Hi, our robotics lab needs a shark-shaped swimming robot for its gait and control experiments. It swims with its tail, and has two pectoral fins that move independently, to dive, rise and roll. We command it by radio. It carries a forward camera that stays steady while the head sways, sensors for obstacles ahead and on both sides, and a depth reading. We'll build about five a year for our own pools. The same people who run the experiments will repair them, so every drive must be replaceable on the bench without cutting the fish open.

It has to fit our carrying case: 540 mm long at most and 240 mm across the fins. Keep it under 1.5 kg. The pool is 1.2 m deep, so IP68 at that depth. We want half an hour per charge from a 7.4 V supply, at about 14 W average, and a tail beat of up to 1.5 Hz. When the drives stop it must come up by itself. People will grab it: 10 N sideways on the tail fin, or 13 N (its whole weight) on one pectoral fin, must not break anything. Charging and switching on and off have to work with the fish shut.

Materials and bought parts should stay near 1,500 euros per fish. Our own prototype workshop makes it. There is no budget for production tooling that five fish a year can't repay, and one technician does the assembly with hand tools.

**Design reasoning**

## What the pool and the case ask

At 1.2 m the water presses with 1000 × 9.81 × 1.2 = 11.8 kPa. That is little for a hull, but a lot for a soft skin. A fish that hovers must weigh what it displaces, so 1.5 kg also caps the volume at 1.5 litres, and the hull has to lie close round its contents. Half an hour at 14 W is 7 Wh. A two-cell pack of 7.4 V and 1.2 Ah holds 8.9 Wh.

## How many joints fit in 540 mm

One driven joint with a flexible fin can beat, but it can't carry a commanded wave along the body. I use three joints, 66 mm apart. A standard servo sets that pitch: 28.2 mm from a joint to the back of the link's post, 7.1 mm of metal for the ear screws, and 30.7 mm on to the next output. The fish is 483 mm long. A fourth joint would make it 549 mm, which is too long for the case.

The planned swing is 20°, 29° and 38°. At 1.5 Hz the last joint peaks at 38 × 2π × 1.5 = 358°/s, and its servo runs at 660°/s unloaded. I estimate 2 N on the tail fin in swimming, acting at X 430 (X runs aft from the nose tip).

| Joint | Lever | Swimming, 2 N | Servo rated / stall | Push, 10 N |
|---|---|---|---|---|
| Tail 1 | 215 mm | 0.43 N m | 0.53 / 1.6 N m | 2.15 N m |
| Tail 2 | 149 mm | 0.30 N m | 0.30 / 0.9 N m | 1.49 N m |
| Tail 3 | 83 mm | 0.17 N m | 0.30 / 0.9 N m | 0.83 N m |

The first joint therefore gets a full-height servo and the others low ones. The 10 N push drives tails 1 and 2 back through their gears, and at the fin's rear tip, X 483, tail 3 as well: 10 × 0.136 = 1.36 N m. All three joints need sprung overload horns that give way between swimming and stall torque, and frame stops just outside ±55° to take the rest of the push; whether such horns and stops fit under the sleeve has to be worked out.

## Keeping three moving joints dry

| Option | Result |
|---|---|
| A sealed box and rotary seal at each joint | three more shaft seals and lids per fish, with their friction and cost |
| One corrugated sleeve over plain servos | one seal at each end; chosen |

The sleeve lets me buy ordinary hobby servos, which is the main help to the price. It is 1 mm rubber, with valleys 3 mm deep on the flanks. With all three joints at full swing together it bends 87°, or 1.52 rad. On a half width of about 29 mm over 180 mm of free length, the outer flank must grow by 1.52 × 29 / 180 = 24 %. The folds give about 29 %. At the software limits of ±55° the rubber has to stretch as well.

Soft rubber would collapse onto the frames, so a 1.5 mm spring-wire hoop lies in each of the 21 crests. At each joint a ring swivels on the joint's own axis and keeps the sleeve centred.

Neither cuff is glued to its seat. Twine under the tape squeezes each one into a groove, so the sleeve comes off whole for repairs.

## A dry head that opens on top

The hatch parts from the shell on a cylinder of 81.5 mm radius across the body. It cuts low amidships and rises at both ends. A flat cut at the same depth would run out through the clear nose and the tail cuff. Eighteen M2 screws press it on a 2.5 mm O-ring in a groove 1.82 mm deep. That is 0.68 mm of squeeze, so a printed face 0.3 mm out of true still seals.

The camera turns ±45° on a micro servo behind the clear nose. It is in the dry cabin and needs no seal.

## Two fins that work apart

One servo on a common shaft would save about 45 g, but it could not roll the fish. Two low servos lie back to back, and each drives its fin directly. Outside each horn come the bearing, spacer, shaft seal and cap, and the fin starts 43 mm from the centre plane. That gives 208 mm across the fins.

With 13 N at 73 mm from the centre plane and 15 mm behind the axis, the servo holds 13 × 0.015 = 0.20 N m against 0.30 rated. The shaft is weakest at the cross hole for the fin's screw. Even if it takes the full moment there, it sees 13 × 25.5 / 2.1 mm³ = 158 MPa, and annealed 316 yields at about 205. The servo's output bearing sits only about 9 mm inboard of the ball bearing, so it takes 13 × 38 / 9 = 55 N. At the fin's tip these become 0.49 N m, 13 × 56.5 / 2.1 = 350 MPa and 100 N, so the shaft can bend. Its cross hole has to move toward the shaft's end, where the moment fades, or the shaft has to be thicker.

There is no ballast pump. The fish is trimmed slightly light and dives on its fins while it moves.

## Pieces for five fish a year

| Pieces | Material | Process | What it asks of the shape |
|---|---|---|---|
| Shell, hatch, fins, peduncle | PA12 | powder printed, painted | powder must come out through the hatch opening; paint closes the pores |
| Guide rings, camera parts, battery tray | PA12 | powder printed | rings tumbled smooth for the skin |
| Nose and cheek windows | clear resin | printed, polished | both faces within reach of polishing |
| Sleeve, three lengths | CR rubber, 35 Shore A | moulded on mandrels | 6 to 8 crests each, so that they peel off; cemented laps |
| Hoops | 301 spring wire | bent, butt-welded | tangent arcs |
| Tail frames, top arms | aluminium 6061-T6 | milled | flat profiles |
| Bearing covers, seal caps | aluminium 6061-T6 | turned | seal faces square to the bore |
| Fin shafts, depth housing | stainless 316 | turned, milled | |
| Idler pins | stainless 303 | turned, slotted | |
| Bearing spacers | acetal | turned | |
| Servo brackets | brass C360 | milled | one piece turned over serves both sides |
| Clamp, trim weights | brass C360 | sawn | |
| Control board | FR4 | etched | |

Servos, bearings, seals, sensors, battery, charger and radio are bought.

## Power and leads with the fish shut

All servos stalled draw 4.8 + 4 × 2.5 + 0.6 = 15.4 A, too much for a small switch. A transistor behind a 15 A fuse carries it. A toggle on the head's rear wall, inside the sleeve, and a latch both act on its gate. A magnet at the left cheek window sets the latch, and one at the right clears it. Two outside plugs take 5 V for charging, and the charger blocks the pack from them in the water.

The tail leads leave the head through a potted feed-through, so a torn sleeve floods the tail before the cabin. The toggle in the same wall is rated only IP67, and water could short the lithium pack behind it and start a fire. A rubber sealing boot therefore covers its lever. The nut moulded into the boot also holds the toggle, and the black charge lead runs round it. The boot is still to be tested at 1.2 m, and with a torn sleeve the fish must come out at once. When tail 1 bends more than about 35° to the left, the front guide ring swivels against the boot. Swimming stays below that, but the boot also has to be tested for chafing at the ±55° limit. If it wears, tail 1's limit has to come in to 35°. Each tail servo has a plug in line and comes out without touching the potting.

## Order of assembly and repair

1. Inserts, sensors and windows go into the shell, then the camera unit and the nose.
2. Fin servos go in through the hatch opening. Shafts, covers, seals and fins follow from outside.
3. The tail is built from front to rear, and its leads are potted.
4. Boards and battery go in, and the hatch is screwed down.
5. The sleeve is cemented and hooped on the bench, drawn on from aft, bound and leak-tested, and the head is taped. The tail fin follows, then the tail tape over its screws, and last the dorsal fin, which overhangs the head's tape.

To reach a tail servo, the technician takes off the dorsal fin, the tapes, the tail fin and the twine, then the sleeve, and unscrews the joint. The first servo sits partly inside the head, so it comes off together with its cradle.

## Check against the brief

| Target | Verdict |
|---|---|
| 540 mm long, 240 mm wide | met: 483 and 208 mm |
| 1.5 kg | met as drawn: 1.35 kg at most, 1.29 kg estimated; horns, stops and longer head may add 150 g |
| IP68 at 1.2 m | to be tested |
| Half an hour at 14 W | to be tested: 8.9 Wh against 7 Wh; the 14 W is an estimate |
| 1.5 Hz beat | to be tested: speed is there, tail 2 has no spare rated torque to bend the sleeve, and may need a stronger low servo |
| Rises when stopped | not met at the full 1.35 kg; to be tested at 1.29 kg, from the pool floor |
| 10 N on the tail fin | not met yet: servo gears are back-driven past their stall torque |
| 13 N on one pectoral fin | not met yet: at the tip it can bend the fin shaft; to be tested: 55 to 100 N on the servo's output bearing |
| Steady camera | to be tested: ±45° of correction |
| Dive, rise and roll; radio and sensors in water | to be tested |
| Charge and switch while shut | charging met: outside plugs; switching to be tested: the magnet must reach its reeds through the windows |
| Drives replaceable | met: no drive is glued in; fin and camera servos come out through the hatch |
| 1,500 euros | not costed; plain servos, one sleeve and printed hulls serve it, but the parts list has to be priced |
| No tooling that five a year can't repay | not costed: the sleeve's three lengths need moulds, no other piece does; their cost is still to be worked out |
| Own workshop, one technician with hand tools | to be asked: can the workshop print PA12 powder and mould CR? Assembly, to be tried, takes screws, cement, twine and a soldering iron |

Buoyancy is the tightest point. I estimate 1.31 litres displaced and 1.29 kg built, which leaves under 20 g of lift. A mean dent of 0.5 mm between the hoops at 1.2 m, over some 350 cm² of sleeve, would take all of it. A fish at the full 1.35 kg would sink, even without its two 18 g trim weights, so each one is weighed before closing. The head has to be lengthened until the fish displaces, at that depth, more than 1.35 litres plus the weight of the added shell, horns and stops; the case leaves 540 − 483 = 57 mm for that, and the trim must be worked out again. A flooded tail also sinks it: foam between the frames has to be worked out, or the lab asked whether it may be fetched from the floor. The joints have no mechanical stops, only software limits. Bare aluminium covers next to stainless shafts need rinsing after each swim.

I haven't yet drawn the overload horns and stops, the longer head or the stronger fin shaft into the model below. All of them hold up its release.

design.py (build123d, millimetres) builds the pieces and their assembly, and ends with product, the parts list, where each made piece names the folder of its shop programs. Its other words: bodies: what moves as one, the first standing still; joins: how the copies of a body hold; joints: a tree, each at 0 in the pose drawn; holds_by: the pair that keeps a setting, or hand, or load; cables: drawn only; order: each copy with the way it comes from, and how far; show: about six seconds of the product at work; slings: cloth or cord fast to two bodies; yearly: how many are made in a year; spec: the ratings, loads, sizes and flows of such a product; drives: what moves each axis; tools: tool points with their payload; balances: it walks, flies, swims or balances. Part 1 of 3:

FILE: design.py
"""Robotic shark: a dry head with two pectoral fins and a stabilised camera, and a three-joint tail in a corrugated skin."""

import math
from bisect import bisect
from functools import cache
from itertools import accumulate

from build123d import *


# Pieces of the hull stand about the nose tip: x runs aft, z up, and the left fin lies at -y.
LIFT = 57  # nose tip above the lowest point

# Hull rows: x, half width, belly, back, fullness of the section above and below (2 is an ellipse)
HULL = [(0, 1.5, -1.5, 1.5, 2, 2), (5, 6.5, -6.5, 4.5, 2, 2), (14, 12.5, -14.5, 8, 2, 2), (24, 17.5, -23, 11.5, 2, 2),
        (42, 24.5, -34.5, 18, 2, 2.1), (60, 29.5, -39, 24, 2.1, 2.3), (80, 33.5, -41.5, 28.5, 2.2, 2.4),
        (114, 37, -43, 34, 2.2, 2.5), (150, 37, -43, 37, 2.2, 2.5), (199, 35, -43, 38, 2.2, 2.4)]
HULL_STATIONS = [0, 1, 3, 6, 10, 15, 21, 28, 36, 45, 55, 66, 78, 91, 105, 120, 135, 151, 167, 183, 199]
HEAD_END = HULL[-1][0]
WALL = 3
BOND = 0.1  # glue line

# Clear nose and cheek windows
DOME_EDGE = [(23, 11.2), (26, 10.6), (32, 9.9), (40, 9), (55, 6.5), (63, -3), (60, -17), (52, -29.5), (45, -33.4), (42, -34.5)]  # x, z
DOME_APEX = (44, 0, -10)
PANE, DOME_LAP = 1.6, 2.5  # wall of the clear pieces, and the lip under the dome's edge
NOSE_ROUND = 3  # length over which the tip is rounded
TIP_T, TIP_END = 10, 20  # the tip is solid, and its hollow back undoes the cone's refraction under water, so that the camera sees straight ahead
CHEEK_X, CHEEK_Z, WINDOW_D = 91, -22, 19
IR_D, IR_LENGTH, IR_BACK = 16, 10, 11.5  # infrared sensor; its back from the centre plane
NOSE_IR_X, NOSE_IR_Z, SADDLE_Z = 58, -25.5, -26.5

# Hatch: it parts from the shell on a cylinder across the body
HATCH_X, HATCH_Z, HATCH_R = 104.5, 88, 81.5
HATCH_SCREWS = [(-34.5, 0), (-31.5, 14.5), (-20.5, 26.5), (-9.5, 30.5), (0, 32), (10, 33), (21.5, 32), (33, 28.5), (45, 14), (47.5, 0)]  # degrees on the cylinder, y
HATCH_SEAT, LEDGE, LIP = 2, 7, 4.2  # screw heads above the parting; depth of the rim at the screws and under the seal
HATCH_FLANK = 20  # beyond this y the screws' pockets are open outward, where they would leave a feather edge
LEDGE_INSET, SEAL_INSET, OPENING_INSET = 3, 4.4, 7  # from the line of the screws
# O-rings: cord, width and depth of the groove. They are squeezed by a quarter, so that sintered faces 0.3 off still seal
HATCH_CORD, HATCH_GROOVE_W, HATCH_GROOVE_DEPTH = 2.5, 3.2, 1.82
CORD, GROOVE_W, GROOVE_DEPTH = 2, 2.7, 1.5
PEGS, PEG_D, PEG_DOWN, PEG_PLAY = [0.1, 0.445], 3.5, 3, 0.3  # shares of the way round the opening; they centre the hatch before it meets its ring

# Fins: span or height, leading edge, trailing edge, thickness
FIN_X, FIN_Z, FIN_ROOT = 129, -20.5, 43
PECTORAL = [(0, -18, 27, 10), (15, -11, 27, 8.5), (30, -1.5, 28.5, 6.5), (45, 11.5, 32, 4.4), (54.5, 23, 35.5, 2.8), (59, 30.5, 37.5, 1.9), (61, 35, 38, 1.3)]
DORSAL = [(35, 142, 194, 8.5), (39, 144.5, 193.5, 8.2), (45, 149, 189.5, 7.4), (55, 156, 187, 6), (70, 167.5, 185.5, 3.8), (78, 174.5, 184.5, 2.4), (82, 180, 183.5, 1.4)]
CAUDAL = [(-57, 455, 461, 1.4), (-53, 442, 458, 2.4), (-42, 425, 448, 4.2), (-28, 411, 438.5, 6.2), (-14, 400, 433.5, 8.2), (-3, 396, 433, 9), (8, 400, 437, 8.2),
          (19, 412, 445, 6.6), (30, 428, 459, 4.8), (39, 446, 472, 3.4), (46, 465, 480, 2.2), (50, 478, 483, 1.3)]
CAUDAL_NOTCH = [(461, 29), (461.5, 33.5), (470, 36), (470, 29)]
FIN_EDGE = 0.9  # trailing edges
FOOT_FRONT, FOOT_END, FOOT_HALF, FOOT_T, FOOT_SEAM = 137, 155, 11, 2.5, 0.6
FOOT_Z = DORSAL[0][0]
FOOT_SCREWS = [(143.5, 5), (151, 8)]

# Servos: a standard case with a 25-tooth spline and ear holes on 48 x 10; z = 0 is the ears' underside
SERVO_L, SERVO_W, SERVO_AX, SERVO_UP = 40.5, 20.2, 10.1, 8.4
SERVO_MID = SERVO_AX - SERVO_L / 2
LARGE_DOWN, LOW_DOWN = 27.5, 16
EARS_L, EAR_T, EAR_PITCH = 54.4, 2.5, (48, 10)
COLLAR_H, SPLINE_D, SPLINE_TEETH, SPLINE_H = 1, 5.9, 25, 3.4
SPLINE_TOP = SERVO_UP + COLLAR_H + SPLINE_H
SERVO_PLAY = 0.3
EAR_HOLES = [(SERVO_MID + i * EAR_PITCH[0] / 2, j * EAR_PITCH[1] / 2) for i in (-1, 1) for j in (-1, 1)]

# Fin drive, as distances from the centre plane
FIN_EARS = LOW_DOWN + 0.4
HORN_FACE, HORN_D, HORN_PCD = FIN_EARS + SPLINE_TOP + 0.8, 18, 12
LOW_HEAD_D, LOW_HEAD_H = 6, 0.8  # of the horn's centre screw
SHAFT_D, SHAFT_FLANGE, SHAFT_HUB, SHAFT_END, SHAFT_FLAT, SHAFT_TIP = 5, 1.8, 7.4, 56.5, 1.6, 0.3
SHAFT_HOLE, SHAFT_SINK, SHAFT_RECESS_D, SHAFT_RECESS = 2.2, 4.5, LOW_HEAD_D + 0.3, LOW_HEAD_H + 0.1
SHAFT_SEAT_D, SHAFT_CONE = 4.6, 0.8  # the seal passes clear over flat and cross hole, and climbs a cone of 14 degrees
SHAFT_FLOAT = 0.8  # the shaft slides in its bearing: so much lies between hub and bearing, and between flange and cover
BOSS_D, BOSS_BORE, BOSS_INNER, BOSS_FACE, FLANGE_RING = 38, 19, 29.8, 35, 21.5
WET_HOLE, WET_BOSS_D = 5.2, 7.4  # insert holes that lie in the water end in blind bosses, a whole wall short of the cabin
COVER_D, COVER_T, COVER_PCD, COVER_HUB, COVER_INNER = 40, 2.5, 32, 21, HORN_FACE + SHAFT_FLANGE + SHAFT_FLOAT
FIN_BEARING = (5, 10, 3)
COVER_PILOT, COVER_HOLE = BOSS_BORE - 0.9, 2.9  # the cover floats 0.45 each way, and finds the shaft's centre before its screws are tightened
COVER_LIP, SPACER_D = FIN_BEARING[1] - 1.6, FIN_BEARING[1] - 0.05
BEARING_AT, SPACER_T, GLYD_W = 33.2, 1.2, 2.2
SPACER_BORE, SPACER_RELIEF_D, SPACER_RELIEF = 5.3, 7.5, 0.3  # it backs the seal's slipper, and bears on the outer ring only
COVER_FACE = BEARING_AT + FIN_BEARING[2] + SPACER_T + GLYD_W
CAP_D, CAP_T, CAP_PCD, CAP_BORE, CAP_TAP = 20, 1.2, 15, 5.5, 4.4
FIN_SCREW_AT, FIN_SCREW_SEAT = 47.5, 3.2
BRACKET_T, BRACKET_BAR, BRACKET_LUG, BRACKET_SCREW, BRACKET_R = 9, 3, 6, -23, 2.2
BRACKET_NOSE_R = 7  # the front corners pass over the bracket's post on the way in
BRACKET_PAD_L, BRACKET_PAD_MARGIN = 6, 0.8  # the control board lies on this pad, and is bare laminate over it and round it
LEAD_NOTCH_W, LEAD_NOTCH = 4.5, 4  # between the front ear screws, for the servo's lead and its grommet
CLAMP_X, CLAMP_W, CLAMP_T, CLAMP_LEAN, CLAMP_REACH = 163.3, 6.5, 4, 12, 11  # holds both brackets' rear ends down; its screw leans toward the hatch opening
CLAMP_L, CLAMP_Z = 2 * (FIN_EARS - 1), FIN_Z + SERVO_W / 2 + SERVO_PLAY + BRACKET_BAR
# Two weights stand beside the forward sensor: the fish weighs 1290 g, displaces 1307 ml, and floats level, its centre of gravity 3 under that of buoyancy.
# It is finely trimmed from outside, shut, with lead foil under the band (100 ahead of the centre of buoyancy) and under the tail tape (200 behind it).
WEIGHT, WEIGHT_Y = (18, 12, 10), 13.6

# Tail
TAIL_X, LINK, TAIL_Z = 215, 66, -3
JOINTS = [TAIL_X + k * LINK for k in range(3)]
TAIL_SERVOS = [(6, LARGE_DOWN), (3, LOW_DOWN), (3, LOW_DOWN)]  # height of the ears, depth of the case
FRAME_W, FRAME_R, FLOOR_T, FLOOR_GAP = 21, 3.2, 5, 0.5
FLOOR_SLOT, FLOOR_SLOT_AT = (22, 12), -17  # it lightens the tail
CRADLE_END, LEAD_RELIEF, POST_FRONT, POST_BACK = 17.5, 14.5, 21, 28.2  # from a joint's axis
ARM_T, ARM_NOSE, ARM_UNDER, ARM_SCREW_SEAT = 6, 15, SERVO_UP + COLLAR_H + 0.5, 3
HEEL_R, CRADLE_R, ARM_R = 3, 6, 2  # edges that face the skin: bottom arms, rear corners of the cradles, top arms
ARM_SCREWS = [((POST_FRONT + POST_BACK) / 2, y) for y in (-5, 5)]
HORN_L, HORN_W, HORN_T, HORN_PITCH, HORN_HUB = 25, 13, 2.5, 17, 9
HORN_PLAY, HORN_BORE = 0.2, HORN_HUB + 0.5
IDLER_BEARING = (6, 12, 4)
IDLER_GAP, IDLER_ARM_T, IDLER_LIP_D = 1, 5, 10.5
PIN_HEAD_D, PIN_HEAD_T, PIN_SLOT, PIN_STEP_D, PIN_STEP, PIN_LEAD = 9.5, 3, 1.5, 7.5, 0.3, 0.2
PIN_M, PIN_PITCH, PIN_NECK, PIN_RELIEF, PIN_THREAD = 4, 0.7, 3, 1.1, FLOOR_T
PIN_JOURNAL = IDLER_GAP + IDLER_ARM_T + 0.1
ROOT_X, ROOT_T, ROOT_TOP, ROOT_BOTTOM = 174, 3.2, 24.5, -37
ROOT_SCREWS = [(y, z) for z in (20.5, -33.5) for y in (-6, 6)]
PLUG = (10, 4, 19)  # a tail servo's plug in its socket, so that the servo comes out without the potting
PLUGS = [(TAIL_X - 6, SERVO_W / 2, -4, 0), *((x - 30, FRAME_W / 2, -2, -90) for x in JOINTS[1:])]  # place and lean; each is stuck to the right flank of servo or frame, off the skin
POCKET_PLAY, POCKET_WALL, POCKET_FLOOR = 1, 2.5, 7
PEDUNCLE_X, PEDUNCLE_D, PEDUNCLE_CONE, PEDUNCLE_END, PEDUNCLE_TIP = JOINTS[2] + POST_BACK, 22, 393, 400, 15
PEDUNCLE_SCREWS, PEDUNCLE_SCREW_SUNK, PEDUNCLE_PLAY = [TAIL_Z - 5.5, TAIL_Z + 5.5], 3.2, 0.5
TANG_FRONT, TANG_H, TANG_T, TANG_SCREW_X, TANG_SCREW_SEAT = 385, 13, 4, 389.5, 5.5
TANG_KEY = 3  # the upper corner of tang and slot is cut, so that the fin goes home one way up only
TANG_INSERT_AT = TANG_T / 2 + 0.5
TANG_SCREWS = [TAIL_Z - 3.2, TAIL_Z + 3.2]

# Skin: rows as for the hull, over the crests. The sleeve is fast at its cuffs only, so that all its folds share each bend:
# the flanks unfold by 29 %, and a swimming stroke asks 25 %.
TAIL = [HULL[-1], (210, 32, -42, 36.5, 2.2, 2.6), (227, 30, -41, 35, 2.3, 2.8), (282, 28, -37, 31, 2.4, 2.8),
        (316, 26.5, -34, 28.5, 2.6, 2.9), (340, 24.5, -32.5, 27, 2.7, 3), (380, 21, -31, 25, 2.7, 3)]
SKIN_SHORE, SKIN_T, PITCH, CRESTS = 35, 1, LINK / 8, 21  # a crest lies on each joint
RIPPLE, RIPPLE_ABOVE = 3, 1.5  # the valleys are deepest on the flanks, where the skin must unfold
FIRST_CREST = TAIL_X - PITCH
LAST_CREST = FIRST_CREST + (CRESTS - 1) * PITCH
CUFF_X, SKIN_END, END_ROUND, REAR_CUFF = 171.5, 378.5, 3.5, 385
# It is moulded in three lengths, which are cemented into one on the bench, each over a tongue of the one ahead, and inflated to test them
SEAMS, LAP, TONGUE_T = [x + 4.5 * PITCH for x in JOINTS[:2]], 7.5, 0.9
# No cuff is glued: under the tapes, a binding of twine squeezes each into a groove of its greased seat
FRONT_BINDING, REAR_BINDING, BINDING_T, BINDING_RAMP, CUFF_SQUEEZE = (191, 196), (380.5, 383), 0.8, 1, 0.2
# A hoop of spring wire lies in each crest, and bears the water's pressure and a hand's grip
HOOP_WIRE, HOOP_GAP = 1.5, 0.1
HOOP_X = {letter: FIRST_CREST + k * PITCH for k, letter in enumerate("ABCDEFGHIJKLMNOPQRSTU")}
# A guide ring swivels on each joint's axis, inside the hoop there, and keeps the skin centred on the joint, off the frames.
# The tail tapers, so that every hoop ahead passes over it
GUIDE_INSET, GUIDE_T, GUIDE_W, GUIDE_LEAD = SKIN_T + HOOP_WIRE + 0.35, 1.6, 3.6, 0.5
GUIDE_PLAY, GUIDE_HUB_WALL, SPLINE_SCREW_HEAD = 0.3, 1.6, 5.5
TAPE_TURNS = [(156, 162, 0.4), (162, 168, 0.7), (168, 174, 0.4), (174, 181, 0.7), (181, 187, 0.4), (187, 193, 0.7), (193, HEAD_END, 1)]  # from, to, thickness
TAIL_TAPE_TURNS = [(SKIN_END, 25.6), (382, 26.4), (385.5, 27), (388.5, 28), (391, 27)]  # where each begins, and its diameter
WIRE_GROOVE_X, WIRE_GROOVE_Z, WIRE_GROOVE_W = 146, 4.5, 5
WIRE_GROOVE_DEPTHS = (0.5, 2.7, 6.5)  # at its start, at the tape, and at the rear wall
SEALANT_X = 154  # it fills the grooves from ahead of the tape to the rear wall
BAND_X, BAND_END, BAND_T = 77, 104, 0.2  # clear tape round the head
PATCH_X, PATCH_Z, PATCH = 77, -3, (24, 13, 2.4)  # tape over the cheeks
BULLETS, BULLET_D, BULLET_L = [(138, -39.3, 2.5), (132, -25, -41.5), (150, 39.3, -9)], 3.6, 15  # where the red lead, the black lead and the aerial enter their sleeves

# Depth sensor, switch and feed-through
DEPTH_X, DEPTH_PAD, DEPTH_D, DEPTH_H, DEPTH_THREAD, DEPTH_STUD, DEPTH_NUT_Z = 85, -42.3, 17, 14, 10, 10, -36.5
FLUTES, FLUTE_D, FLUTE_DEPTH = 36, 2.5, 0.2  # the housing's straight knurl
CELL_D, CELL_H, CELL_FLOOR, DEPTH_BORE, DEPTH_CHAMFER, DEPTH_RUN_OUT = 12, 5, -5, 5, 0.7, 2
SWITCH_Y, SWITCH_Z, SWITCH_PIVOT, SWITCH_THROW = -20, 4, 6.9, 25
POTS, POT_D, POT_L, POT_CIRCLE, LEAD_D = [(21.5, 12), (-21.5, -11)], 11, 8, 3, 2  # y and z of the tail leads and the charge leads
BLOCK_PIN, BLOCK_SUNK = (1.5, 8), 3  # each charge lead ends inside the epoxy on a solid pin, so that no water follows its strands
PORT_X, PORT_SEAT, PORT_HEAD, PORT_WAY = 165.5, -41.7, 10, 2.5  # the tail is leak-tested here before the head is taped
PORT_RING, PORT_GROOVE_D, PORT_GROOVE = (5, 1.5), 8.4, 1.15

# Camera unit
CAMERA_X, CAMERA_Z = 54, -3
MICRO_L, MICRO_W, MICRO_AX, MICRO_UP, MICRO_DOWN, MICRO_EAR_T, MICRO_HORN = 23.5, 8, 5, 5, 12, 1.2, 8.2
MICRO_MID = MICRO_AX - MICRO_L / 2
MICRO_HOLES = [MICRO_MID - 14, MICRO_MID + 14]
MICRO_HORN_HOLES, MICRO_HORN_T, MICRO_WEB = [5, 9.5], 2.8, 0.8
MOUNT_T, MOUNT_RIB, MOUNT_SCREWS = 3.5, 6.4, [(76, -14), (76, 14)]
MOUNT_LEAD_ROOM = 1.2  # the window is so much longer than the servo's case, so that the leads at its foot pass through with it
CARRIER_T, CARRIER_SEAT, CARRIER_WALL, CARRIER_HEEL, CARRIER_REACH, CAMERA_BOARD = 3, 1.2, 3, 2.2, 15, 14
CAMERA_HOLES = [(-5.2, -5.2), (5.2, 5.2)]

# Boards and battery
STACK_X, STACK_PITCH = 120.5, (58, 23)
STACK_HOLES = [(i * STACK_PITCH[0] / 2, j * STACK_PITCH[1] / 2) for i in (-1, 1) for j in (-1, 1)]
BOARD_Z, BOARD_L, BOARD_W, BOARD_T, BOARD_CORNER, BOARD_HOLE = -5, 78, 46, 1.6, 8, 2.7
STANDOFF_H, IMAGE_T, TRAY_FOOT, TRAY_T, TRAY_SEAT = 6, 1.2, 3.6, 1.6, 1.6
IMAGE_Z = BOARD_Z + BOARD_T + STANDOFF_H
TRAY_Z = IMAGE_Z + IMAGE_T
BATTERY, BATTERY_Z = (62, 30, 16), TRAY_Z + TRAY_FOOT + TRAY_T  # pack and tray leave 1.5 beside the XT30 plug
TRAY_LIP, TRAY_LIP_W, TRAY_PLAY = 4, 16, 0.25
STRAP_W, STRAP_T = 12, 0.8
CHARGER, RADIO, MODULE_X, MODULE_Z = (16, 4, 30), (14, 4, 27), 176.5, -17  # on the left and right wall of the tail pocket, clear of the pack and the clamp's screw
POCKET_SIDE = FRAME_W / 2 + POCKET_PLAY + POCKET_WALL
SIDE_ROW, END_ROW = 19.1, 35.6
SOCKETS = {  # x and y on the board, and height
    "tail 1": (22.8, SIDE_ROW, 7), "tail 2": (8.9, SIDE_ROW, 7), "right fin": (-2.5, SIDE_ROW, 7), "tail 3": (-14, SIDE_ROW, 7), "right infrared": (-26, SIDE_ROW, 4.3),
    "switch": (28, -SIDE_ROW, 6), "battery": (11.3, -SIDE_ROW, 10), "left fin": (-2.5, -SIDE_ROW, 7), "camera servo": (-14, -SIDE_ROW, 7),
    "left infrared": (-26, -SIDE_ROW, 4.3), "nose infrared": (-END_ROW, -8.5, 4.3), "depth": (-END_ROW, 0, 4.3), "inertial": (-END_ROW, 8.5, 4.3),
    "image": (END_ROW, -0.5, 4.3), "radio": (END_ROW, 8.5, 4.3)}

CLEAR = {1.4: 1.6, 1.6: 1.8, 2: 2.4, 2.5: 2.9, 3: 3.4}  # clearance holes by thread
HEAD_BORE = {1.4: 3.2, 2: 4.4, 2.5: 5.5, 3: 6}
INSERT_L = 4
SEAT_PRESS = 0.01  # interference of the outer rings, on the diameter
SLIP = 0.01  # inner rings slide onto their shafts
EDGE = 0.4  # chamfers and lead-ins
CORE = {2: 1.6, 2.5: 2.05, 3: 2.5, 4: 3.3}  # tap drills
TAP_DEPTH, RUN_OUT = 6.5, 1  # M3 in aluminium; the drill goes further
PILOT = 1.1  # for the 1.4 thread-forming screws

UP = (Align.CENTER, Align.CENTER, Align.MIN)
DOWN = (Align.CENTER, Align.CENTER, Align.MAX)
CUT = Mode.SUBTRACT


def row_at(rows, x):
    """The row at x, on smooth curves that pass through the given rows and never overshoot them."""
    rates = [[(v - u) / (b[0] - a[0]) for u, v in zip(a, b)] for a, b in zip(rows, rows[1:])]
    slopes = [rates[0], *([2 * p * q / (p + q) if p * q > 0 else 0 for p, q in zip(a, b)] for a, b in zip(rates, rates[1:])), rates[-1]]
    k = min(max(bisect([r[0] for r in rows], x) - 1, 0), len(rows) - 2)
    h = rows[k + 1][0] - rows[k][0]
    t = (x - rows[k][0]) / h
    return [(1 + 2 * t) * (1 - t) ** 2 * a + t * (1 - t) ** 2 * h * p + t * t * (3 - 2 * t) * b + t * t * (t - 1) * h * q
            for a, b, p, q in zip(rows[k], rows[k + 1], slopes[k], slopes[k + 1])]


def steps(first, last, count):
    return [first + (last - first) * k / count for k in range(count + 1)]


def section(x, half, belly, back, full_above, full_below):
    """The oval across the body at x, widest at z = 0."""
    edges = []
    for high, power in ((back, full_above), (belly, full_below)):
        fine = [Vector(x, half * math.copysign(abs(math.cos(t)) ** (2 / power), math.cos(t)), high * abs(math.sin(t)) ** (2 / power)) for t in steps(0, math.pi, 400)]
        run = [0, *accumulate((b - a).length for a, b in zip(fine, fine[1:]))]
        spots = [(bisect(run, s) - 1, s) for s in steps(0, run[-1], 12)[1:-1]]
        points = [(x, half, 0), *(fine[i] + (fine[i + 1] - fine[i]) * ((s - run[i]) / (run[i + 1] - run[i])) for i, s in spots), (x, -half, 0)]
        ways = [Vector(0, 0, math.copysign(run[-1] / 12, way * high)) for way in (1, -1)]
        edges.append(Edge.make_spline(points, ways, parameters=list(range(13)), scale=False))
    return Wire(edges)


def half_width(x, z):
    _, half, belly, back, full_above, full_below = row_at(HULL, x)
    high, power = (back, full_above) if z > 0 else (belly, full_below)
    return half * (1 - (z / high) ** power) ** (1 / power)


def outward(point):
    """The hull's normal near a point."""
    def level(p):
        _, half, belly, back, full_above, full_below = row_at(HULL, p.X)
        high, power = (back, full_above) if p.Z > 0 else (belly, full_below)
        return (abs(p.Y / half) ** power + (p.Z / high) ** power) ** (1 / power)

    return Vector(*(level(point + axis.direction / 10) - level(point - axis.direction / 10) for axis in (Axis.X, Axis.Y, Axis.Z))).normalized()


def shrunk(row, by, flanks=0):
    x, half, belly, back, *full = row
    return x, half - by - flanks, belly + by, back - by, *full


def inset(outline, x, wall):
    """The row that lies a wall inside the outline at x, measured square to its slope."""
    row, behind, ahead = outline(x), outline(x - 0.05), outline(x + 0.05)
    return x, *(row[i] - wall * math.copysign(math.hypot(1, (ahead[i] - behind[i]) / 0.1), row[i]) for i in (1, 2, 3)), *row[4:]


def hull_row(x):
    return row_at(HULL, x)


@cache
def hull(wall=0, first=0, last=HEAD_END):
    """The head from first to last, or what lies a wall inside it."""
    return Solid.make_loft([section(*inset(hull_row, x, wall)) for x in [first, *(s for s in HULL_STATIONS if first + 0.5 < s < last - 0.5), last]])


def round_nose(wall, tip, end, last):
    """The front of the hull, or what lies a wall inside it, rounded off from end to tip."""
    ovals = []
    for x, share in [*((end - (end - tip) * math.sqrt(1 - f * f), f) for f in (0.15, 0.3, 0.45, 0.6, 0.75, 0.88, 0.96, 1)), *((s, 1) for s in HULL_STATIONS if end + 2 < s <= last)]:
        row = inset(hull_row, x, wall)
        ovals.append(section(x, *(size * share for size in row[1:4]), *row[4:]))
    return Solid.make_loft(ovals)


def skin_row(x):
    """The outside of the skin at x: round crests with narrow valleys, and a rounded end."""
    row = row_at(TAIL, x)
    if x > LAST_CREST:
        return shrunk(row, END_ROUND * ((x - LAST_CREST) / (SKIN_END - LAST_CREST)) ** 1.6)
    valley = abs(math.sin(math.pi * (x - FIRST_CREST) / (PITCH if x > FIRST_CREST else FIRST_CREST - HEAD_END))) ** 2.6
    return shrunk(row, RIPPLE_ABOVE * valley, (RIPPLE - RIPPLE_ABOVE) * valley)


def dipped(first, last, binding, depth):
    """x and depth along a cuff or its seat, which dips under the binding."""
    start, end = binding
    return [(first, 0), (start - BINDING_RAMP, 0), (start, depth), (end, depth), (end + BINDING_RAMP, 0), (last, 0)]


@cache
def front_cuff(wall=0, dip=BINDING_T):
    """What the skin's front cuff encloses, or what lies a wall inside it."""
    stations = sorted([*dipped(CUFF_X, HEAD_END, FRONT_BINDING, dip), ((CUFF_X + FRONT_BINDING[0]) / 2, 0)])
    return Solid.make_loft([section(*shrunk(hull_row(x), wall + depth)) for x, depth in stations], ruled=True)


def cuff_seat():
    return front_cuff(SKIN_T, BINDING_T - CUFF_SQUEEZE)


def fold(first, last, wall=0, gain=0):
    """What the skin encloses over one corrugation or less, or what lies a wall inside it; the wall may gain toward the last."""
    rows = [shrunk(hull_row(x), wall) if x == HEAD_END else inset(skin_row, x, wall + gain * share ** 2) for x, share in zip(steps(first, last, 16), steps(0, 1, 16))]
    return Solid.make_loft([section(*row) for row in rows])


def foil(rows, count):
    """A fin along z through rows (z, leading edge, trailing edge, thickness); the sections lie closer toward the tips."""
    ovals, middle, reach = [], (rows[0][0] + rows[-1][0]) / 2, (rows[-1][0] - rows[0][0]) / 2
    for turn in steps(-1.2, 1.2, count):
        z, lead, trail, thick = row_at(rows, middle + reach * math.sin(turn) / math.sin(1.2))
        side = []
        for f in (0.02, 0.08, 0.2, 0.36, 0.55, 0.78, 1):
            naca = 10 * (0.2969 * f ** 0.5 - 0.126 * f - 0.3516 * f ** 2 + 0.2843 * f ** 3 - 0.1036 * f ** 4)
            side.append((lead + f * (trail - lead), (thick * naca + FIN_EDGE * f ** 3) / 2))
        points = [*((x, y, z) for x, y in side[::-1]), (lead, 0, z), *((x, -y, z) for x, y in side)]
        ovals.append(Wire([Edge.make_spline(points, parameters=list(range(len(points)))), Edge.make_line(points[-1], points[0])]))
    return Solid.make_loft(ovals)


def facing(point, way):
    """A place at point whose z points that way."""
    return Location(Plane(point, z_dir=way))


def ring_of(count, d, z, start=0):
    return [Pos(d / 2 * math.cos(a), d / 2 * math.sin(a), z) for a in (math.radians(start + 360 * k / count) for k in range(count))]


def corners(sketch, points):
    """The sketch's vertices at these points."""
    return [sketch.vertices().sort_by_distance((*p, 0))[0] for p in points]


def rim_point(angle, y, depth=0):
    return Vector(HATCH_X + (HATCH_R + depth) * math.sin(angle), y, HATCH_Z - (HATCH_R + depth) * math.cos(angle))


RIM = [(math.radians(a), y) for a, y in HATCH_SCREWS] + [(math.radians(a), -y) for a, y in HATCH_SCREWS[-2:0:-1]]
RIM_PLACES = [Pos(rim_point(a, y)) * Rot(0, -math.degrees(a), 0) for a, y in RIM]
FIN_SIDES = [Pos(FIN_X, 0, FIN_Z) * Rot(turn, 0, 0) for turn in (90, 270)]  # left, right: z points outward
FLANGE_PLACES = [side * place for side in FIN_SIDES for place in ring_of(6, COVER_PCD, BOSS_FACE, 30)]
CHEEKS = [Pos(CHEEK_X, 0, CHEEK_Z) * Rot(turn, 0, 0) for turn in (90, 270)]
FOOT_PLACES = [Pos(x, side * y, FOOT_Z) for x, y in FOOT_SCREWS for side in (-1, 1)]
ROOT_PLACES = [facing((ROOT_X, y, z), (1, 0, 0)) for y, z in ROOT_SCREWS]
STACK_PLACES = [Pos(STACK_X + x, y, BOARD_Z) for x, y in STACK_HOLES]
MOUNT_PLACES = [Pos(x, y, CAMERA_Z) for x, y in MOUNT_SCREWS]
BRACKET_Y = FIN_EARS - BRACKET_T / 2
BRACKET_PLACES = [Pos(FIN_X + BRACKET_SCREW, side * BRACKET_Y, FIN_Z - BRACKET_LUG / 2) for side in (-1, 1)]
CLAMP_SEAT = Pos(CLAMP_X, 0, CLAMP_Z + CLAMP_T) * Rot(0, -CLAMP_LEAN, 0)
CLAMP_PLACE = CLAMP_SEAT * Pos(0, 0, -CLAMP_T - CLAMP_REACH)
PEDUNCLE_PLACES = [facing((PEDUNCLE_X, 0, z), (-1, 0, 0)) for z in PEDUNCLE_SCREWS]
TANG_PLACES = [facing((TANG_SCREW_X, 0, z), (0, -1, 0)) for z in TANG_SCREWS]
FLUTE_PLACES = ring_of(FLUTES, DEPTH_D + FLUTE_D - 2 * FLUTE_DEPTH, 0, 5)
POT_PLACES = [Pos(HEAD_END, y, z) * Rot(0, 90, 0) for y, z in POTS]
PORT_PLACE = facing((PORT_X, 0, PORT_SEAT), (0, 0, -1))
PORT_FLOOR = PORT_PLACE * Pos(0, 0, -PORT_GROOVE)
PLUG_PLACES = [Pos(x, y + (PLUG[1] + BOND) / 2, z) * Rot(0, lean, 0) for x, y, z, lean in PLUGS]
WEIGHT_PLACES = [Pos(MOUNT_SCREWS[0][0] - (MOUNT_RIB + WEIGHT[1] + BOND) / 2, side * WEIGHT_Y, SADDLE_Z + (WEIGHT[0] + BOND) / 2) * Rot(0, 90, 0) * Rot(90, 0, 0) for side in (-1, 1)]
REAR_WALL = HEAD_END - WALL


def rim_line(inset):
    """Points (angle, y) round the hatch's rim, inset from the line of the screws."""
    flat = Edge.make_spline([(a * HATCH_R, y, 0) for a, y in RIM], periodic=True)
    spots = [flat.position_at(t) + flat.tangent_at(t).cross(Vector(0, 0, 1)) * inset for t in steps(0, 1, 40)[:-1]]
    return [(p.X / HATCH_R, p.Y) for p in spots]


@cache
def rim_prism(inset):
    """All that lies inside the rim line, with walls square to the parting."""
    line = rim_line(inset)
    ends = [[(HATCH_X + (HATCH_Z - z) * math.tan(a), y, z) for a, y in line] for z in (-3, 45)]
    return Solid.make_loft([Wire([Edge.make_spline(points, periodic=True, parameters=list(range(len(line) + 1)))]) for points in ends], ruled=True)


def parting(depth=0):
    return Solid.make_cylinder(HATCH_R + depth, 120, Plane((HATCH_X, -60, HATCH_Z), x_dir=(0, 0, 1), z_dir=(0, 1, 0)))


@cache
def nose_zone(inset=0):
    """All that lies ahead of the dome's edge, which is square to the wall."""
    side = [(x, half_width(x, z), z) for x, z in DOME_EDGE[1:-1]]
    top, bottom = ((x, 0, z) for x, z in (DOME_EDGE[0], DOME_EDGE[-1]))
    line = Edge.make_spline([top, *side, bottom, *((x, -y, z) for x, y, z in side[::-1])], periodic=True)
    spots = [(line.position_at(t), line.tangent_at(t)) for t in steps(0, 1, 40)[:-1]]
    outer, inner = ([p + outward(p).cross(way) * inset + outward(p) * up for p, way in spots] for up in (2, -WALL - 1))
    rings = [Wire([Edge.make_spline(points, periodic=True, parameters=list(range(41)))]) for points in ([(-10, p.Y, p.Z) for p in outer], outer, inner)]
    return Solid.make_loft([*rings, Vertex(DOME_APEX)], ruled=True)


def clear_lining():
    return hull(PANE + BOND, 3, 120)


def wire_grooves(grow=0):
    """The grooves that lead the outside wires under the skin's cuff."""
    floor = [(x, hull_row(x)[1] - depth - grow) for x, depth in zip((WIRE_GROOVE_X - grow, TAPE_TURNS[0][0], HEAD_END + 1), WIRE_GROOVE_DEPTHS)]
    with BuildPart() as grooves:
        with BuildSketch(Plane.XY.offset(WIRE_GROOVE_Z)):
            Polygon(*floor, (HEAD_END + 1, 45), (WIRE_GROOVE_X - grow, 45), align=None)
            mirror(about=Plane.XZ)
        extrude(amount=WIRE_GROOVE_W / 2 + grow, both=True)
    return grooves.part


def tail_pocket(grow=0, floor=0):
    with BuildPart() as pocket:
        with BuildSketch(Plane.YZ.offset(ROOT_X - floor)):
            with Locations((0, (ROOT_TOP + ROOT_BOTTOM) / 2)):
                RectangleRounded(FRAME_W + 2 * (POCKET_PLAY + grow), ROOT_TOP - ROOT_BOTTOM + 2 * (POCKET_PLAY + grow), 1.5 + grow)
        extrude(amount=HEAD_END + 1 - ROOT_X + floor)
    return pocket.part


def cabin():
    """The dry room in the shell, less the rim, bosses and ribs that stand in it."""
    with BuildPart() as room:
        add(hull(WALL, 10, REAR_WALL))
        with Locations((CUFF_X - WALL, 0, 0)):  # the wall steps in under the cuff
            step = Box(50, 100, 100, align=(Align.MIN, Align.CENTER, Align.CENTER), mode=Mode.PRIVATE)
        add(step.cut(hull(WALL + SKIN_T, 151, HEAD_END)), mode=CUT)
        add(parting(LEDGE).cut(rim_prism(LEDGE_INSET)), mode=CUT)
        add(parting(LIP).cut(rim_prism(OPENING_INSET)), mode=CUT)
        add(tail_pocket(POCKET_WALL, POCKET_FLOOR), mode=CUT)
        add(wire_grooves(2), mode=CUT)
        with Locations(*[side * Pos(0, 0, BOSS_INNER) for side in FIN_SIDES]):
            Cylinder(COVER_D / 2 + 2, 15, align=UP, mode=CUT)
        with Locations(*FLANGE_PLACES):
            Cylinder(WET_BOSS_D / 2, WET_HOLE + WALL, align=DOWN, mode=CUT)
        with Locations(*[cheek * Pos(0, 0, IR_BACK - 2) for cheek in CHEEKS]):
            Cylinder(IR_D / 2 + 2.3, 30, align=UP, mode=CUT)
        with Locations(*[(CHEEK_X, side * (IR_BACK + 13), CHEEK_Z) for side in (-1, 1)]):
            Box(IR_D + 4.2, 30, 25, align=DOWN, mode=CUT)
        with Locations((NOSE_IR_X + 1, 0, SADDLE_Z)):  # saddle of the forward sensor
            Box(IR_LENGTH + 1, 60, 25, align=(Align.MIN, Align.CENTER, Align.MAX), mode=CUT)
        with Locations((DEPTH_X, 0, DEPTH_NUT_Z + 3)):
            Cylinder(10, 12, align=DOWN, mode=CUT)
        with Locations(*STACK_PLACES[:2]):
            Cylinder(3.5, 9, align=DOWN, mode=CUT)
        with BuildSketch(Plane.XY.offset(CAMERA_Z)):  # ribs for the camera mount
            with Locations(*[(x, y + math.copysign(15, y)) for x, y in MOUNT_SCREWS]):
                SlotCenterToCenter(30, MOUNT_RIB, rotation=90)
        extrude(amount=-45, mode=CUT)
        with Locations(*BRACKET_PLACES):
            Box(7, BRACKET_T, 25, align=DOWN, mode=CUT)
        with Locations((ROOT_X - POCKET_FLOOR, 0, FIN_Z - SERVO_W / 2 - SERVO_PLAY - BRACKET_BAR)):  # rest for the brackets' rear ends, and a rib between them for the clamp's screw
            Box(14, 2 * FIN_EARS, 12, align=DOWN, mode=CUT)
            Box(12, 2 * (FIN_EARS - BRACKET_T) - 0.4, CLAMP_PLACE.position.Z + 1 - (2 * FIN_Z - CLAMP_Z), align=UP, mode=CUT)
        with Locations(*POT_PLACES):
            Cylinder(POT_D / 2 + 2.4, POT_L, align=DOWN, mode=CUT)
        with Locations(PORT_FLOOR):
            Cylinder(PORT_HEAD / 2 + WALL, 2 * WALL, mode=CUT)
    return room.part


def make_body_shell():
    with BuildPart() as shell:
        add(hull())
        with Locations(*FIN_SIDES):
            Cylinder(BOSS_D / 2, BOSS_FACE, align=UP)
        with Locations((DEPTH_X, 0, DEPTH_PAD)):
            Cylinder(DEPTH_D / 2 + 0.75, WALL, align=UP)
        add(parting(), mode=CUT)
        add(nose_zone().cut(clear_lining()), mode=CUT)  # rebate for the dome
        add(nose_zone(DOME_LAP), mode=CUT)
        with Locations((CUFF_X, 0, 0)):  # seat of the skin's cuff
            seat = Box(50, 100, 100, align=(Align.MIN, Align.CENTER, Align.CENTER), mode=Mode.PRIVATE)
        add(seat.cut(cuff_seat()), mode=CUT)
        add(cabin(), mode=CUT)
        add((rim_prism(SEAL_INSET - HATCH_GROOVE_W / 2) & parting(HATCH_GROOVE_DEPTH)).cut(rim_prism(SEAL_INSET + HATCH_GROOVE_W / 2)), mode=CUT)
        add(tail_pocket(), mode=CUT)
        add(wire_grooves(), mode=CUT)
        with Locations(*[side * Pos(0, 0, BOSS_FACE) for side in FIN_SIDES]):
            Cylinder(COVER_D / 2 + 0.4, 10, align=UP, mode=CUT)
            Cylinder(BOSS_BORE / 2, BOSS_FACE - FIN_EARS - SERVO_UP + 0.5, align=DOWN, mode=CUT)
        with BuildSketch(*[Plane(side).offset(BOSS_FACE) for side in FIN_SIDES]):
            Circle((FLANGE_RING + CORD + GROOVE_W) / 2)
            Circle((FLANGE_RING + CORD - GROOVE_W) / 2, mode=CUT)
        extrude(amount=-GROOVE_DEPTH, mode=CUT)
        for cheek in CHEEKS:
            add(Solid.make_cylinder(WINDOW_D / 2 + BOND, 45, Plane(cheek)).cut(clear_lining()), mode=CUT)
        with Locations(*[cheek * Pos(0, 0, IR_BACK) for cheek in CHEEKS]):
            Cylinder(IR_D / 2 + BOND, 30, align=UP, mode=CUT)
            Cylinder(3, 3, align=DOWN, mode=CUT)
        with Locations(facing((NOSE_IR_X + IR_LENGTH, 0, NOSE_IR_Z), (1, 0, 0))):
            Cylinder(IR_D / 2 + BOND, IR_LENGTH, align=DOWN, mode=CUT)
            Cylinder(4, 3, align=UP, mode=CUT)
        with Locations((DEPTH_X, 0, DEPTH_PAD)):  # M10 depth port with a face seal; the cabin is leak-tested through it
            Cylinder(DEPTH_THREAD / 2 + 0.2, DEPTH_STUD, align=UP, mode=CUT)
            Cylinder(DEPTH_THREAD / 2 + GROOVE_W, GROOVE_DEPTH, align=UP, mode=CUT)
        with BuildSketch(Plane((DEPTH_X, 0, DEPTH_NUT_Z))):  # the nut is trapped
            RegularPolygon(7.15, 6, major_radius=False)
        extrude(amount=4, mode=CUT)
        with Locations(facing((HEAD_END, SWITCH_Y, SWITCH_Z), (1, 0, 0))):
            Cylinder(3.1, WALL, align=DOWN, mode=CUT)
        with Locations(*POT_PLACES):
            Cylinder(POT_D / 2, POT_L, align=DOWN, mode=CUT)
        with Locations(CLAMP_PLACE):
            Cylinder(3, CLAMP_REACH + CLAMP_T, align=UP, mode=CUT)
        with Locations(PORT_PLACE):  # test port: the screw's head seats round the O-ring's groove, and a passage leads on to the tail pocket
            Cylinder(PORT_HEAD / 2 + 0.3, WALL, align=UP, mode=CUT)
            Cylinder(PORT_GROOVE_D / 2, PORT_GROOVE, align=DOWN, mode=CUT)
        with Locations(facing((PORT_X, 0, PORT_SEAT + 7), (ROOT_X - PORT_X, 0, ROOT_BOTTOM - PORT_SEAT - 7))):
            Cylinder(PORT_WAY / 2, ROOT_X - PORT_X + 1, align=UP, mode=CUT)
        for thread, depth, places in ((2, 5, RIM_PLACES + MOUNT_PLACES), (2, WET_HOLE, FLANGE_PLACES), (2.5, 5.5, STACK_PLACES[:2]), (3, 5.5, ROOT_PLACES),
                                      (3, 7.5, [*BRACKET_PLACES, CLAMP_PLACE, PORT_FLOOR])):
            with Locations(*[place * Pos(0, 0, 1) for place in places]):  # heat-set inserts
                Cylinder((thread + 1) / 2, depth + 1, align=DOWN, mode=CUT)
    return shell.part


def dorsal_foot(grow=0):
    """The horseshoe, in plan."""
    with BuildSketch() as foot:
        with Locations((FOOT_END - 3, 0)):
            Ellipse(FOOT_END - 3 - FOOT_FRONT + grow, FOOT_HALF + grow)
        with Locations((FOOT_END + grow, 0)):
            Rectangle(30, 30, align=(Align.MIN, Align.CENTER), mode=CUT)
    return foot.sketch


def hatch_pegs():
    """The pegs' tips, just inside the edge of the opening and below it."""
    edge = Edge.make_spline([rim_point(a, y) for a, y in rim_line(OPENING_INSET)], periodic=True)
    inward = [edge.tangent_at(t).cross(Vector(0, 0, 1)).normalized() for t in PEGS]
    tips = [edge.position_at(t) + way * (PEG_D / 2 + PEG_PLAY) for t, way in zip(PEGS, inward)]
    return [(p.X, side * p.Y, p.Z - PEG_DOWN) for p in tips for side in (-1, 1)]


def make_hatch():
    with BuildPart() as hatch:
        add(hull())
        add(parting(), mode=Mode.INTERSECT)
        pad = Solid.make_box(40, 2 * FOOT_HALF, 15).moved(Pos(FOOT_FRONT - 2, -FOOT_HALF, FOOT_Z - WET_HOLE - WALL))  # for the dorsal fin's inserts
        add((hull(WALL, 10, REAR_WALL) & rim_prism(OPENING_INSET)).cut(pad), mode=CUT)
        with Locations(*hatch_pegs()):
            Cone(PEG_D / 2 - 1, PEG_D / 2, 1.5, align=UP)
        for x, y, z in hatch_pegs():
            add(Solid.make_cylinder(PEG_D / 2, 30, Plane((x, y, z + 1.5))) & hull(PANE, 10, REAR_WALL))
        extrude(dorsal_foot(0.3).moved(Pos(0, 0, FOOT_Z)), amount=10, mode=CUT)
        for place, (a, y) in zip(RIM_PLACES, RIM):
            with BuildSketch(Plane(place).offset(HATCH_SEAT)):
                Circle(HEAD_BORE[2] / 2)
                if abs(y) > HATCH_FLANK:
                    Rectangle(HEAD_BORE[2], 2 * WALL, align=(Align.CENTER, Align.MIN if y > 0 else Align.MAX))
        extrude(amount=25, mode=CUT)
        with Locations(*[place * Pos(0, 0, HATCH_SEAT) for place in RIM_PLACES]):
            Cylinder(CLEAR[2] / 2, HATCH_SEAT + 1, align=DOWN, mode=CUT)
        with Locations(*FOOT_PLACES):
            Cylinder(1.5, WET_HOLE, align=DOWN, mode=CUT)
    return hatch.part


def make_hatch_ring():
    """An O-ring as it lies in the saddle-shaped groove: unstretched, so that grease keeps it there."""
    path = Edge.make_spline([rim_point(a, y, HATCH_GROOVE_DEPTH - HATCH_CORD / 2) for a, y in rim_line(SEAL_INSET)], periodic=True)
    with BuildPart() as ring:
        for half in (path.trim(0, 0.5), path.trim(0.5, 1)):
            with BuildSketch(Plane(half.position_at(0), z_dir=half.tangent_at(0))):
                Circle(HATCH_CORD / 2)
            sweep(path=half)
    return ring.part


def make_nose_dome():
    with BuildPart() as dome:
        add(round_nose(0, 0, NOSE_ROUND, 105))
        add(nose_zone(BOND / 2), mode=Mode.INTERSECT)
        add(round_nose(PANE, TIP_T, TIP_END, 120), mode=CUT)
    return dome.part


def make_left_window():
    with BuildPart() as window:
        with Locations(CHEEKS[0]):
            Cylinder(WINDOW_D / 2, 45, align=UP)
        add(hull(), mode=Mode.INTERSECT)
        add(hull(PANE, 3, 120), mode=CUT)
    return window.part


def make_right_window():
    left = make_left_window()
    with BuildPart() as window:
        mirror(left, about=Plane.XZ)
    return window.part


def make_dorsal_fin():
    with BuildPart() as fin:
        add(foil(DORSAL, 12))
        with Locations((FOOT_END, 0, HULL[-1][3] + 1)):  # it stands clear of the tape
            Box(50, 20, 10, align=(Align.MIN, Align.CENTER, Align.MAX), mode=CUT)
        extrude(dorsal_foot().moved(Pos(0, 0, FOOT_Z)), amount=FOOT_T)
        with Locations((DORSAL[0][1] + 1, 0, FOOT_Z + FOOT_T)):  # seam at the horseshoe's toe
            Box(FOOT_END - FOOT_FRONT, FOOT_SEAM, FOOT_SEAM, align=(Align.MAX, Align.CENTER, Align.MAX), mode=CUT)
        with Locations(*FOOT_PLACES):
            Cylinder(CLEAR[2] / 2, FOOT_T, align=UP, mode=CUT)
    return fin.part

def make_pectoral_fin():
    """Root on z = 0, shaft on the z axis. Turned over, it is the fin of the other side."""
    with BuildPart() as fin:
        add(foil(PECTORAL, 14))
        with BuildSketch():  # D-shaped socket for the shaft
            Circle(SHAFT_SEAT_D / 2 + 0.1)
            with Locations((0, SHAFT_FLAT + 0.05)):
                Rectangle(SHAFT_D + 1, 2, align=(Align.CENTER, Align.MIN), mode=CUT)
        extrude(amount=SHAFT_END - FIN_ROOT + 0.5, mode=CUT)
        with Locations(facing((0, FIN_SCREW_SEAT, FIN_SCREW_AT - FIN_ROOT), (0, 1, 0))):
            Cylinder(HEAD_BORE[2.5] / 2, 5, align=UP, mode=CUT)
            Cylinder(CLEAR[2.5] / 2, FIN_SCREW_SEAT, align=DOWN, mode=CUT)
    return fin.part


def tang(play=0, ahead=0):
    """The caudal fin's tang, or with play its slot."""
    front, top, bottom = TANG_FRONT - ahead, TAIL_Z + TANG_H / 2 + play, TAIL_Z - TANG_H / 2 - play
    with BuildPart() as blade:
        with BuildSketch(Plane.XZ):
            Polygon((front, bottom), (PEDUNCLE_END, bottom), (PEDUNCLE_END, top), (front + TANG_KEY, top), (front, top - TANG_KEY), align=None)
        extrude(amount=TANG_T / 2 + play, both=True)
    return blade.part


def make_caudal_fin():
    with BuildPart() as fin:
        add(foil(CAUDAL, 26))
        with BuildSketch(Plane.XZ):
            Polygon(*CAUDAL_NOTCH[::-1], align=None)
        extrude(amount=5, both=True, mode=CUT)
        with Locations((PEDUNCLE_END, 0, TAIL_Z)):
            Box(20, 20, 40, align=(Align.MAX, Align.CENTER, Align.CENTER), mode=CUT)
        add(tang())
        with Locations(*TANG_PLACES):
            Cylinder(CLEAR[2] / 2, TANG_T, mode=CUT)
    return fin.part


def make_peduncle():
    with BuildPart() as peduncle:
        add(fold(PEDUNCLE_X, SKIN_END - SKIN_T, SKIN_T + PEDUNCLE_PLAY))  # the flange that backs the skin's end; all hoops pass over it
        with BuildSketch(Plane.XZ):
            with Locations((0, TAIL_Z)):
                Polygon((PEDUNCLE_X, 0), (PEDUNCLE_END, 0), (PEDUNCLE_END, PEDUNCLE_TIP / 2 + 1), (PEDUNCLE_CONE, PEDUNCLE_D / 2),
                        *((x, PEDUNCLE_D / 2 - depth) for x, depth in dipped(PEDUNCLE_X, PEDUNCLE_CONE, REAR_BINDING, BINDING_T - CUFF_SQUEEZE)[-2::-1]), align=None)
        revolve(axis=Axis((0, 0, TAIL_Z), (1, 0, 0)))
        add(tang(0.1, 0.5), mode=CUT)
        with Locations(*PEDUNCLE_PLACES):
            Cylinder(2, INSERT_L + 1.5, align=DOWN, mode=CUT)
        with Locations(*[place * Pos(0, 0, TANG_SCREW_SEAT) for place in TANG_PLACES]):
            Cylinder(HEAD_BORE[2] / 2, 10, align=UP, mode=CUT)
            Cylinder(CLEAR[2] / 2, TANG_SCREW_SEAT, align=DOWN, mode=CUT)
        with Locations(*TANG_PLACES):  # the inserts go in from the right
            Cylinder(1.5, PEDUNCLE_D, align=DOWN, mode=CUT)
        with Locations(*[place * Pos(0, 0, -TANG_INSERT_AT - INSERT_L) for place in TANG_PLACES]):
            Cylinder(HEAD_BORE[2] / 2, 10, align=DOWN, mode=CUT)
    return peduncle.part


def rear_cuff(wall=0):
    with BuildPart() as cuff:
        with BuildSketch(Plane.XZ):
            with Locations((0, TAIL_Z)):
                Polygon((SKIN_END - wall, 0), (REAR_CUFF, 0), *((x, PEDUNCLE_D / 2 + SKIN_T - wall - depth) for x, depth in dipped(SKIN_END - wall, REAR_CUFF, REAR_BINDING, BINDING_T)[::-1]), align=None)
        revolve(axis=Axis((0, 0, TAIL_Z), (1, 0, 0)))
    return cuff.part


def skin_body(k, wall=0):
    """The outside of length k, or with the wall its inside, which is its mandrel."""
    first, last = [HEAD_END, *SEAMS, SKIN_END - wall][k:k + 2]
    stations, tongue = [first, *(x for x in HOOP_X.values() if first < x < last), last], TONGUE_T * (wall > 0 and k < 2)
    folds = [fold(a, b, wall, tongue * (b == last)) for a, b in zip(stations, stations[1:])]
    ends = [fold(last, last + LAP, wall + tongue if wall else SKIN_T) if k < 2 else rear_cuff(wall), *([front_cuff(wall)] if k == 0 else [])]
    return folds[0].fuse(*folds[1:], *ends)


def skin(k):
    with BuildPart() as length:
        add(skin_body(k))
        add(skin_body(k, SKIN_T), mode=CUT)
    return length.part


def make_front_skin():
    return skin(0)


def make_middle_skin():
    return skin(1)


def make_rear_skin():
    return skin(2)


def guide_ring(k):
    """The ring on joint k. Its upper hub swivels on the head of the horn's centre screw, its lower one on the head of the idler pin."""
    x, reach = JOINTS[k], PIN_HEAD_D / 2 + GUIDE_HUB_WALL + 1

    def band(*stations):
        return Solid.make_loft([section(x + along, *shrunk(row_at(TAIL, x), GUIDE_INSET + by)[1:]) for along, by in stations], ruled=True)

    with BuildPart() as ring:
        add(band((-GUIDE_W / 2, GUIDE_LEAD), (GUIDE_LEAD - GUIDE_W / 2, 0), (GUIDE_W / 2 - GUIDE_LEAD, 0), (GUIDE_W / 2, GUIDE_LEAD)))
        add(band((-GUIDE_W, GUIDE_T), (GUIDE_W, GUIDE_T)), mode=CUT)
        for z, head, way in ((TAIL_SERVOS[k][0] + ARM_UNDER + ARM_T, SPLINE_SCREW_HEAD, 1), (arm_of(k)[2], PIN_HEAD_D, -1)):
            face, bore = Plane((x, 0, z + way * GUIDE_PLAY), z_dir=(0, 0, way)), (head + GUIDE_PLAY) / 2
            add(Solid.make_cylinder(bore + GUIDE_HUB_WALL, 20, face) & band((-reach, GUIDE_LEAD), (reach, GUIDE_LEAD + 0.5)))
            add(Solid.make_cylinder(bore, 20, face), mode=CUT)
    return ring.part


def make_front_guide_ring():
    return guide_ring(0)


def make_middle_guide_ring():
    return guide_ring(1)


def make_rear_guide_ring():
    return guide_ring(2)


def hoop_arcs(letter):
    """The middle of the wire in the hoop's own plane, x = 0: tangent arcs, two to each twelfth of the crest, from the joint on the lower right shoulder over the back."""
    x = HOOP_X[letter]
    rubber = SKIN_T + TONGUE_T * any(0 < x - seam < LAP for seam in SEAMS)
    crest = section(0, *shrunk(row_at(TAIL, x), rubber + (HOOP_WIRE + BOND) / 2)[1:])
    flank = crest.edges().sort_by(Axis.Z)[-1].length / crest.length
    spots = [(crest @ t, crest % t) for t in steps(0, flank, 6) + steps(flank, 1, 6)[1:]]
    arcs = []
    for (start, out), (end, back) in zip(spots, spots[1:]):
        apex = start + out * ((end - start).cross(back).X / out.cross(back).X)
        sides = [(end - apex).length, (apex - start).length, (end - start).length]
        knee = (start * sides[0] + end * sides[1] + apex * sides[2]) / sum(sides)
        arcs += [Edge.make_tangent_arc(start, out, knee), Edge.make_tangent_arc(knee, end - start, end)]
    arcs = arcs[-3:] + arcs[:-3]
    return [*arcs[:-1], arcs[-1].trim(0, 1 - HOOP_GAP / arcs[-1].length)]


def make_hoop(letter):
    """The ends are butt-welded and dressed where neither a grip nor the water bends the wire; the weld is drawn as a gap"""
    arcs = hoop_arcs(letter)
    with BuildPart() as hoop:
        with BuildSketch(Plane(arcs[0] @ 0, z_dir=arcs[0] % 0)):
            Circle(HOOP_WIRE / 2)
        sweep(path=Wire(arcs))
    return hoop.part


def make_front_binding():
    """The turns of twine as one band"""
    with BuildPart() as binding:
        add(Solid.make_loft([section(*hull_row(x)) for x in FRONT_BINDING]))
        add(Solid.make_loft([section(*shrunk(hull_row(x), BINDING_T)) for x in FRONT_BINDING]), mode=CUT)
    return binding.part


def make_rear_binding():
    outside = PEDUNCLE_D + 2 * SKIN_T
    return tube(outside - 2 * BINDING_T, outside, REAR_BINDING[1] - REAR_BINDING[0])


def make_head_tape():
    with BuildPart() as tape:
        for first, last, thick in TAPE_TURNS:
            add(Solid.make_loft([section(*shrunk(row_at(HULL, x), -thick)) for x in steps(first, last, 2)]))
        add(hull(-0.02, 151, HEAD_END + 2), mode=CUT)
    return tape.part


def groove_sealant(side):
    """The outside wires are bedded in it. It is dressed flush with the seat and cured before the skin goes on."""
    with BuildPart() as sealant:
        add(cuff_seat())
        with Locations((CUFF_X, 0, 0)):
            ahead = Box(50, 100, 100, align=(Align.MAX, Align.CENTER, Align.CENTER), mode=Mode.PRIVATE)
        add(hull() & ahead)
        with Locations((SEALANT_X, side * 30, WIRE_GROOVE_Z)):
            Box(HEAD_END - SEALANT_X, 20, 2 * WIRE_GROOVE_W, align=(Align.MIN, Align.CENTER, Align.CENTER), mode=Mode.INTERSECT)
        add(wire_grooves(-0.02), mode=Mode.INTERSECT)
    return sealant.part


def make_left_sealant():
    return groove_sealant(-1)


def make_right_sealant():
    return groove_sealant(1)


def patch_outline():
    with BuildSketch(Plane.XZ) as outline:
        with Locations((PATCH_X, PATCH_Z)):
            RectangleRounded(*PATCH[:2], 3, rotation=-8)
    return outline.sketch


def make_band_tape():
    """It runs under the depth sensor and the patches; it is left out there"""
    with BuildPart() as tape:
        add(hull(-BAND_T, BAND_X, BAND_END))
        add(hull(-0.02), mode=CUT)
        extrude(patch_outline(), amount=45, both=True, mode=CUT)
        with Locations((DEPTH_X, 0, DEPTH_PAD + WALL)):
            Cylinder(DEPTH_D / 2 + 0.8, 2 * WALL, align=DOWN, mode=CUT)
    return tape.part


def make_left_patch():
    with BuildPart() as patch:
        extrude(patch_outline(), amount=45)
        ends = [(PATCH_X - PATCH[0] / 2 - 1, 0.4), (PATCH_X - 2, PATCH[2]), (PATCH_X + PATCH[0] / 2 + 1, PATCH[2] - 0.6)]
        add(Solid.make_loft([section(*shrunk(row_at(HULL, x), -thick)) for x, thick in ends]), mode=Mode.INTERSECT)
        add(hull(-0.02, 55, 105), mode=CUT)
    return patch.part


def make_right_patch():
    left = make_left_patch()
    with BuildPart() as patch:
        mirror(left, about=Plane.XZ)
    return patch.part


def make_tail_tape():
    r, cuff, tip = PEDUNCLE_D / 2, PEDUNCLE_D / 2 + SKIN_T, PEDUNCLE_TIP / 2 + 1
    ends = [*(x for x, d in TAIL_TAPE_TURNS[1:]), PEDUNCLE_CONE + 1]
    turns = [point for (x, d), end in zip(TAIL_TAPE_TURNS, ends) for point in ((x, d / 2), (end - EDGE, d / 2))]
    with BuildPart() as tape:
        with BuildSketch(Plane.XZ):
            Polygon((SKIN_END, cuff), (REAR_CUFF, cuff), (REAR_CUFF, r), (PEDUNCLE_CONE, r), (PEDUNCLE_END, tip), (PEDUNCLE_END, tip + 0.6), *turns[::-1], align=None)
        revolve(axis=Axis.X)
    return tape.part


def blind_thread(d, depth):
    """Cuts a tapped hole downward at the current locations."""
    Cylinder(d / 2, depth, align=DOWN, mode=CUT)
    Cylinder(CORE[d] / 2, depth + RUN_OUT, align=DOWN, mode=CUT)


def make_fin_shaft():
    """z = 0 is the horn's face."""
    with BuildPart() as shaft:
        Cylinder(HORN_D / 2, SHAFT_FLANGE, align=UP)
        Cylinder(SHAFT_HUB / 2, BEARING_AT - SHAFT_FLOAT - HORN_FACE, align=UP)
        Cylinder((SHAFT_D - SLIP) / 2, FIN_ROOT - 2 * SHAFT_CONE - HORN_FACE, align=UP)
        with Locations((0, 0, FIN_ROOT - 2 * SHAFT_CONE - HORN_FACE)):
            Cone((SHAFT_D - SLIP) / 2, SHAFT_SEAT_D / 2, SHAFT_CONE, align=UP)
        Cylinder(SHAFT_SEAT_D / 2, SHAFT_END - HORN_FACE, align=UP)
        chamfer(shaft.edges().group_by(Axis.Z)[-1], SHAFT_TIP)
        Cylinder(SHAFT_RECESS_D / 2, SHAFT_RECESS, align=UP, mode=CUT)  # over the horn's centre screw
        with Locations((0, SHAFT_FLAT, FIN_ROOT - HORN_FACE)):
            Box(SHAFT_D, 2, 20, align=(Align.CENTER, Align.MIN, Align.MIN), mode=CUT)
        with Locations(facing((0, 0, FIN_SCREW_AT - HORN_FACE), (0, 1, 0))):
            Cylinder(2.5 / 2, SHAFT_D + 1, mode=CUT)  # M2.5
        with Locations(*ring_of(4, HORN_PCD, SHAFT_FLANGE, 45)):
            CounterSinkHole(SHAFT_HOLE / 2, SHAFT_SINK / 2, counter_sink_angle=90)
    return shaft.part


def make_bearing_cover():
    """z = 0 is the face of the hull's boss."""
    inner, face, seat = (at - BOSS_FACE for at in (COVER_INNER, COVER_FACE, BEARING_AT))
    pilot, bore, lip, hub, rim = (d / 2 for d in (COVER_PILOT, FIN_BEARING[1] - SEAT_PRESS, COVER_LIP, COVER_HUB, COVER_D))
    with BuildPart() as cover:
        with BuildSketch(Plane.XZ) as half:
            Polygon((lip, inner), (pilot, inner), (pilot, 0), (rim, 0), (rim, COVER_T), (hub, COVER_T), (hub, face), (bore, face), (bore, seat), (lip, seat), align=None)
            chamfer(corners(half, [(pilot, inner), (rim, COVER_T), (bore, face)]), EDGE)
        revolve(axis=Axis.Z)
        with Locations(*ring_of(6, COVER_PCD, COVER_T, 30)):
            Hole(COVER_HOLE / 2)
        with Locations(*ring_of(4, CAP_PCD, face)):
            blind_thread(2, CAP_TAP)
    return cover.part
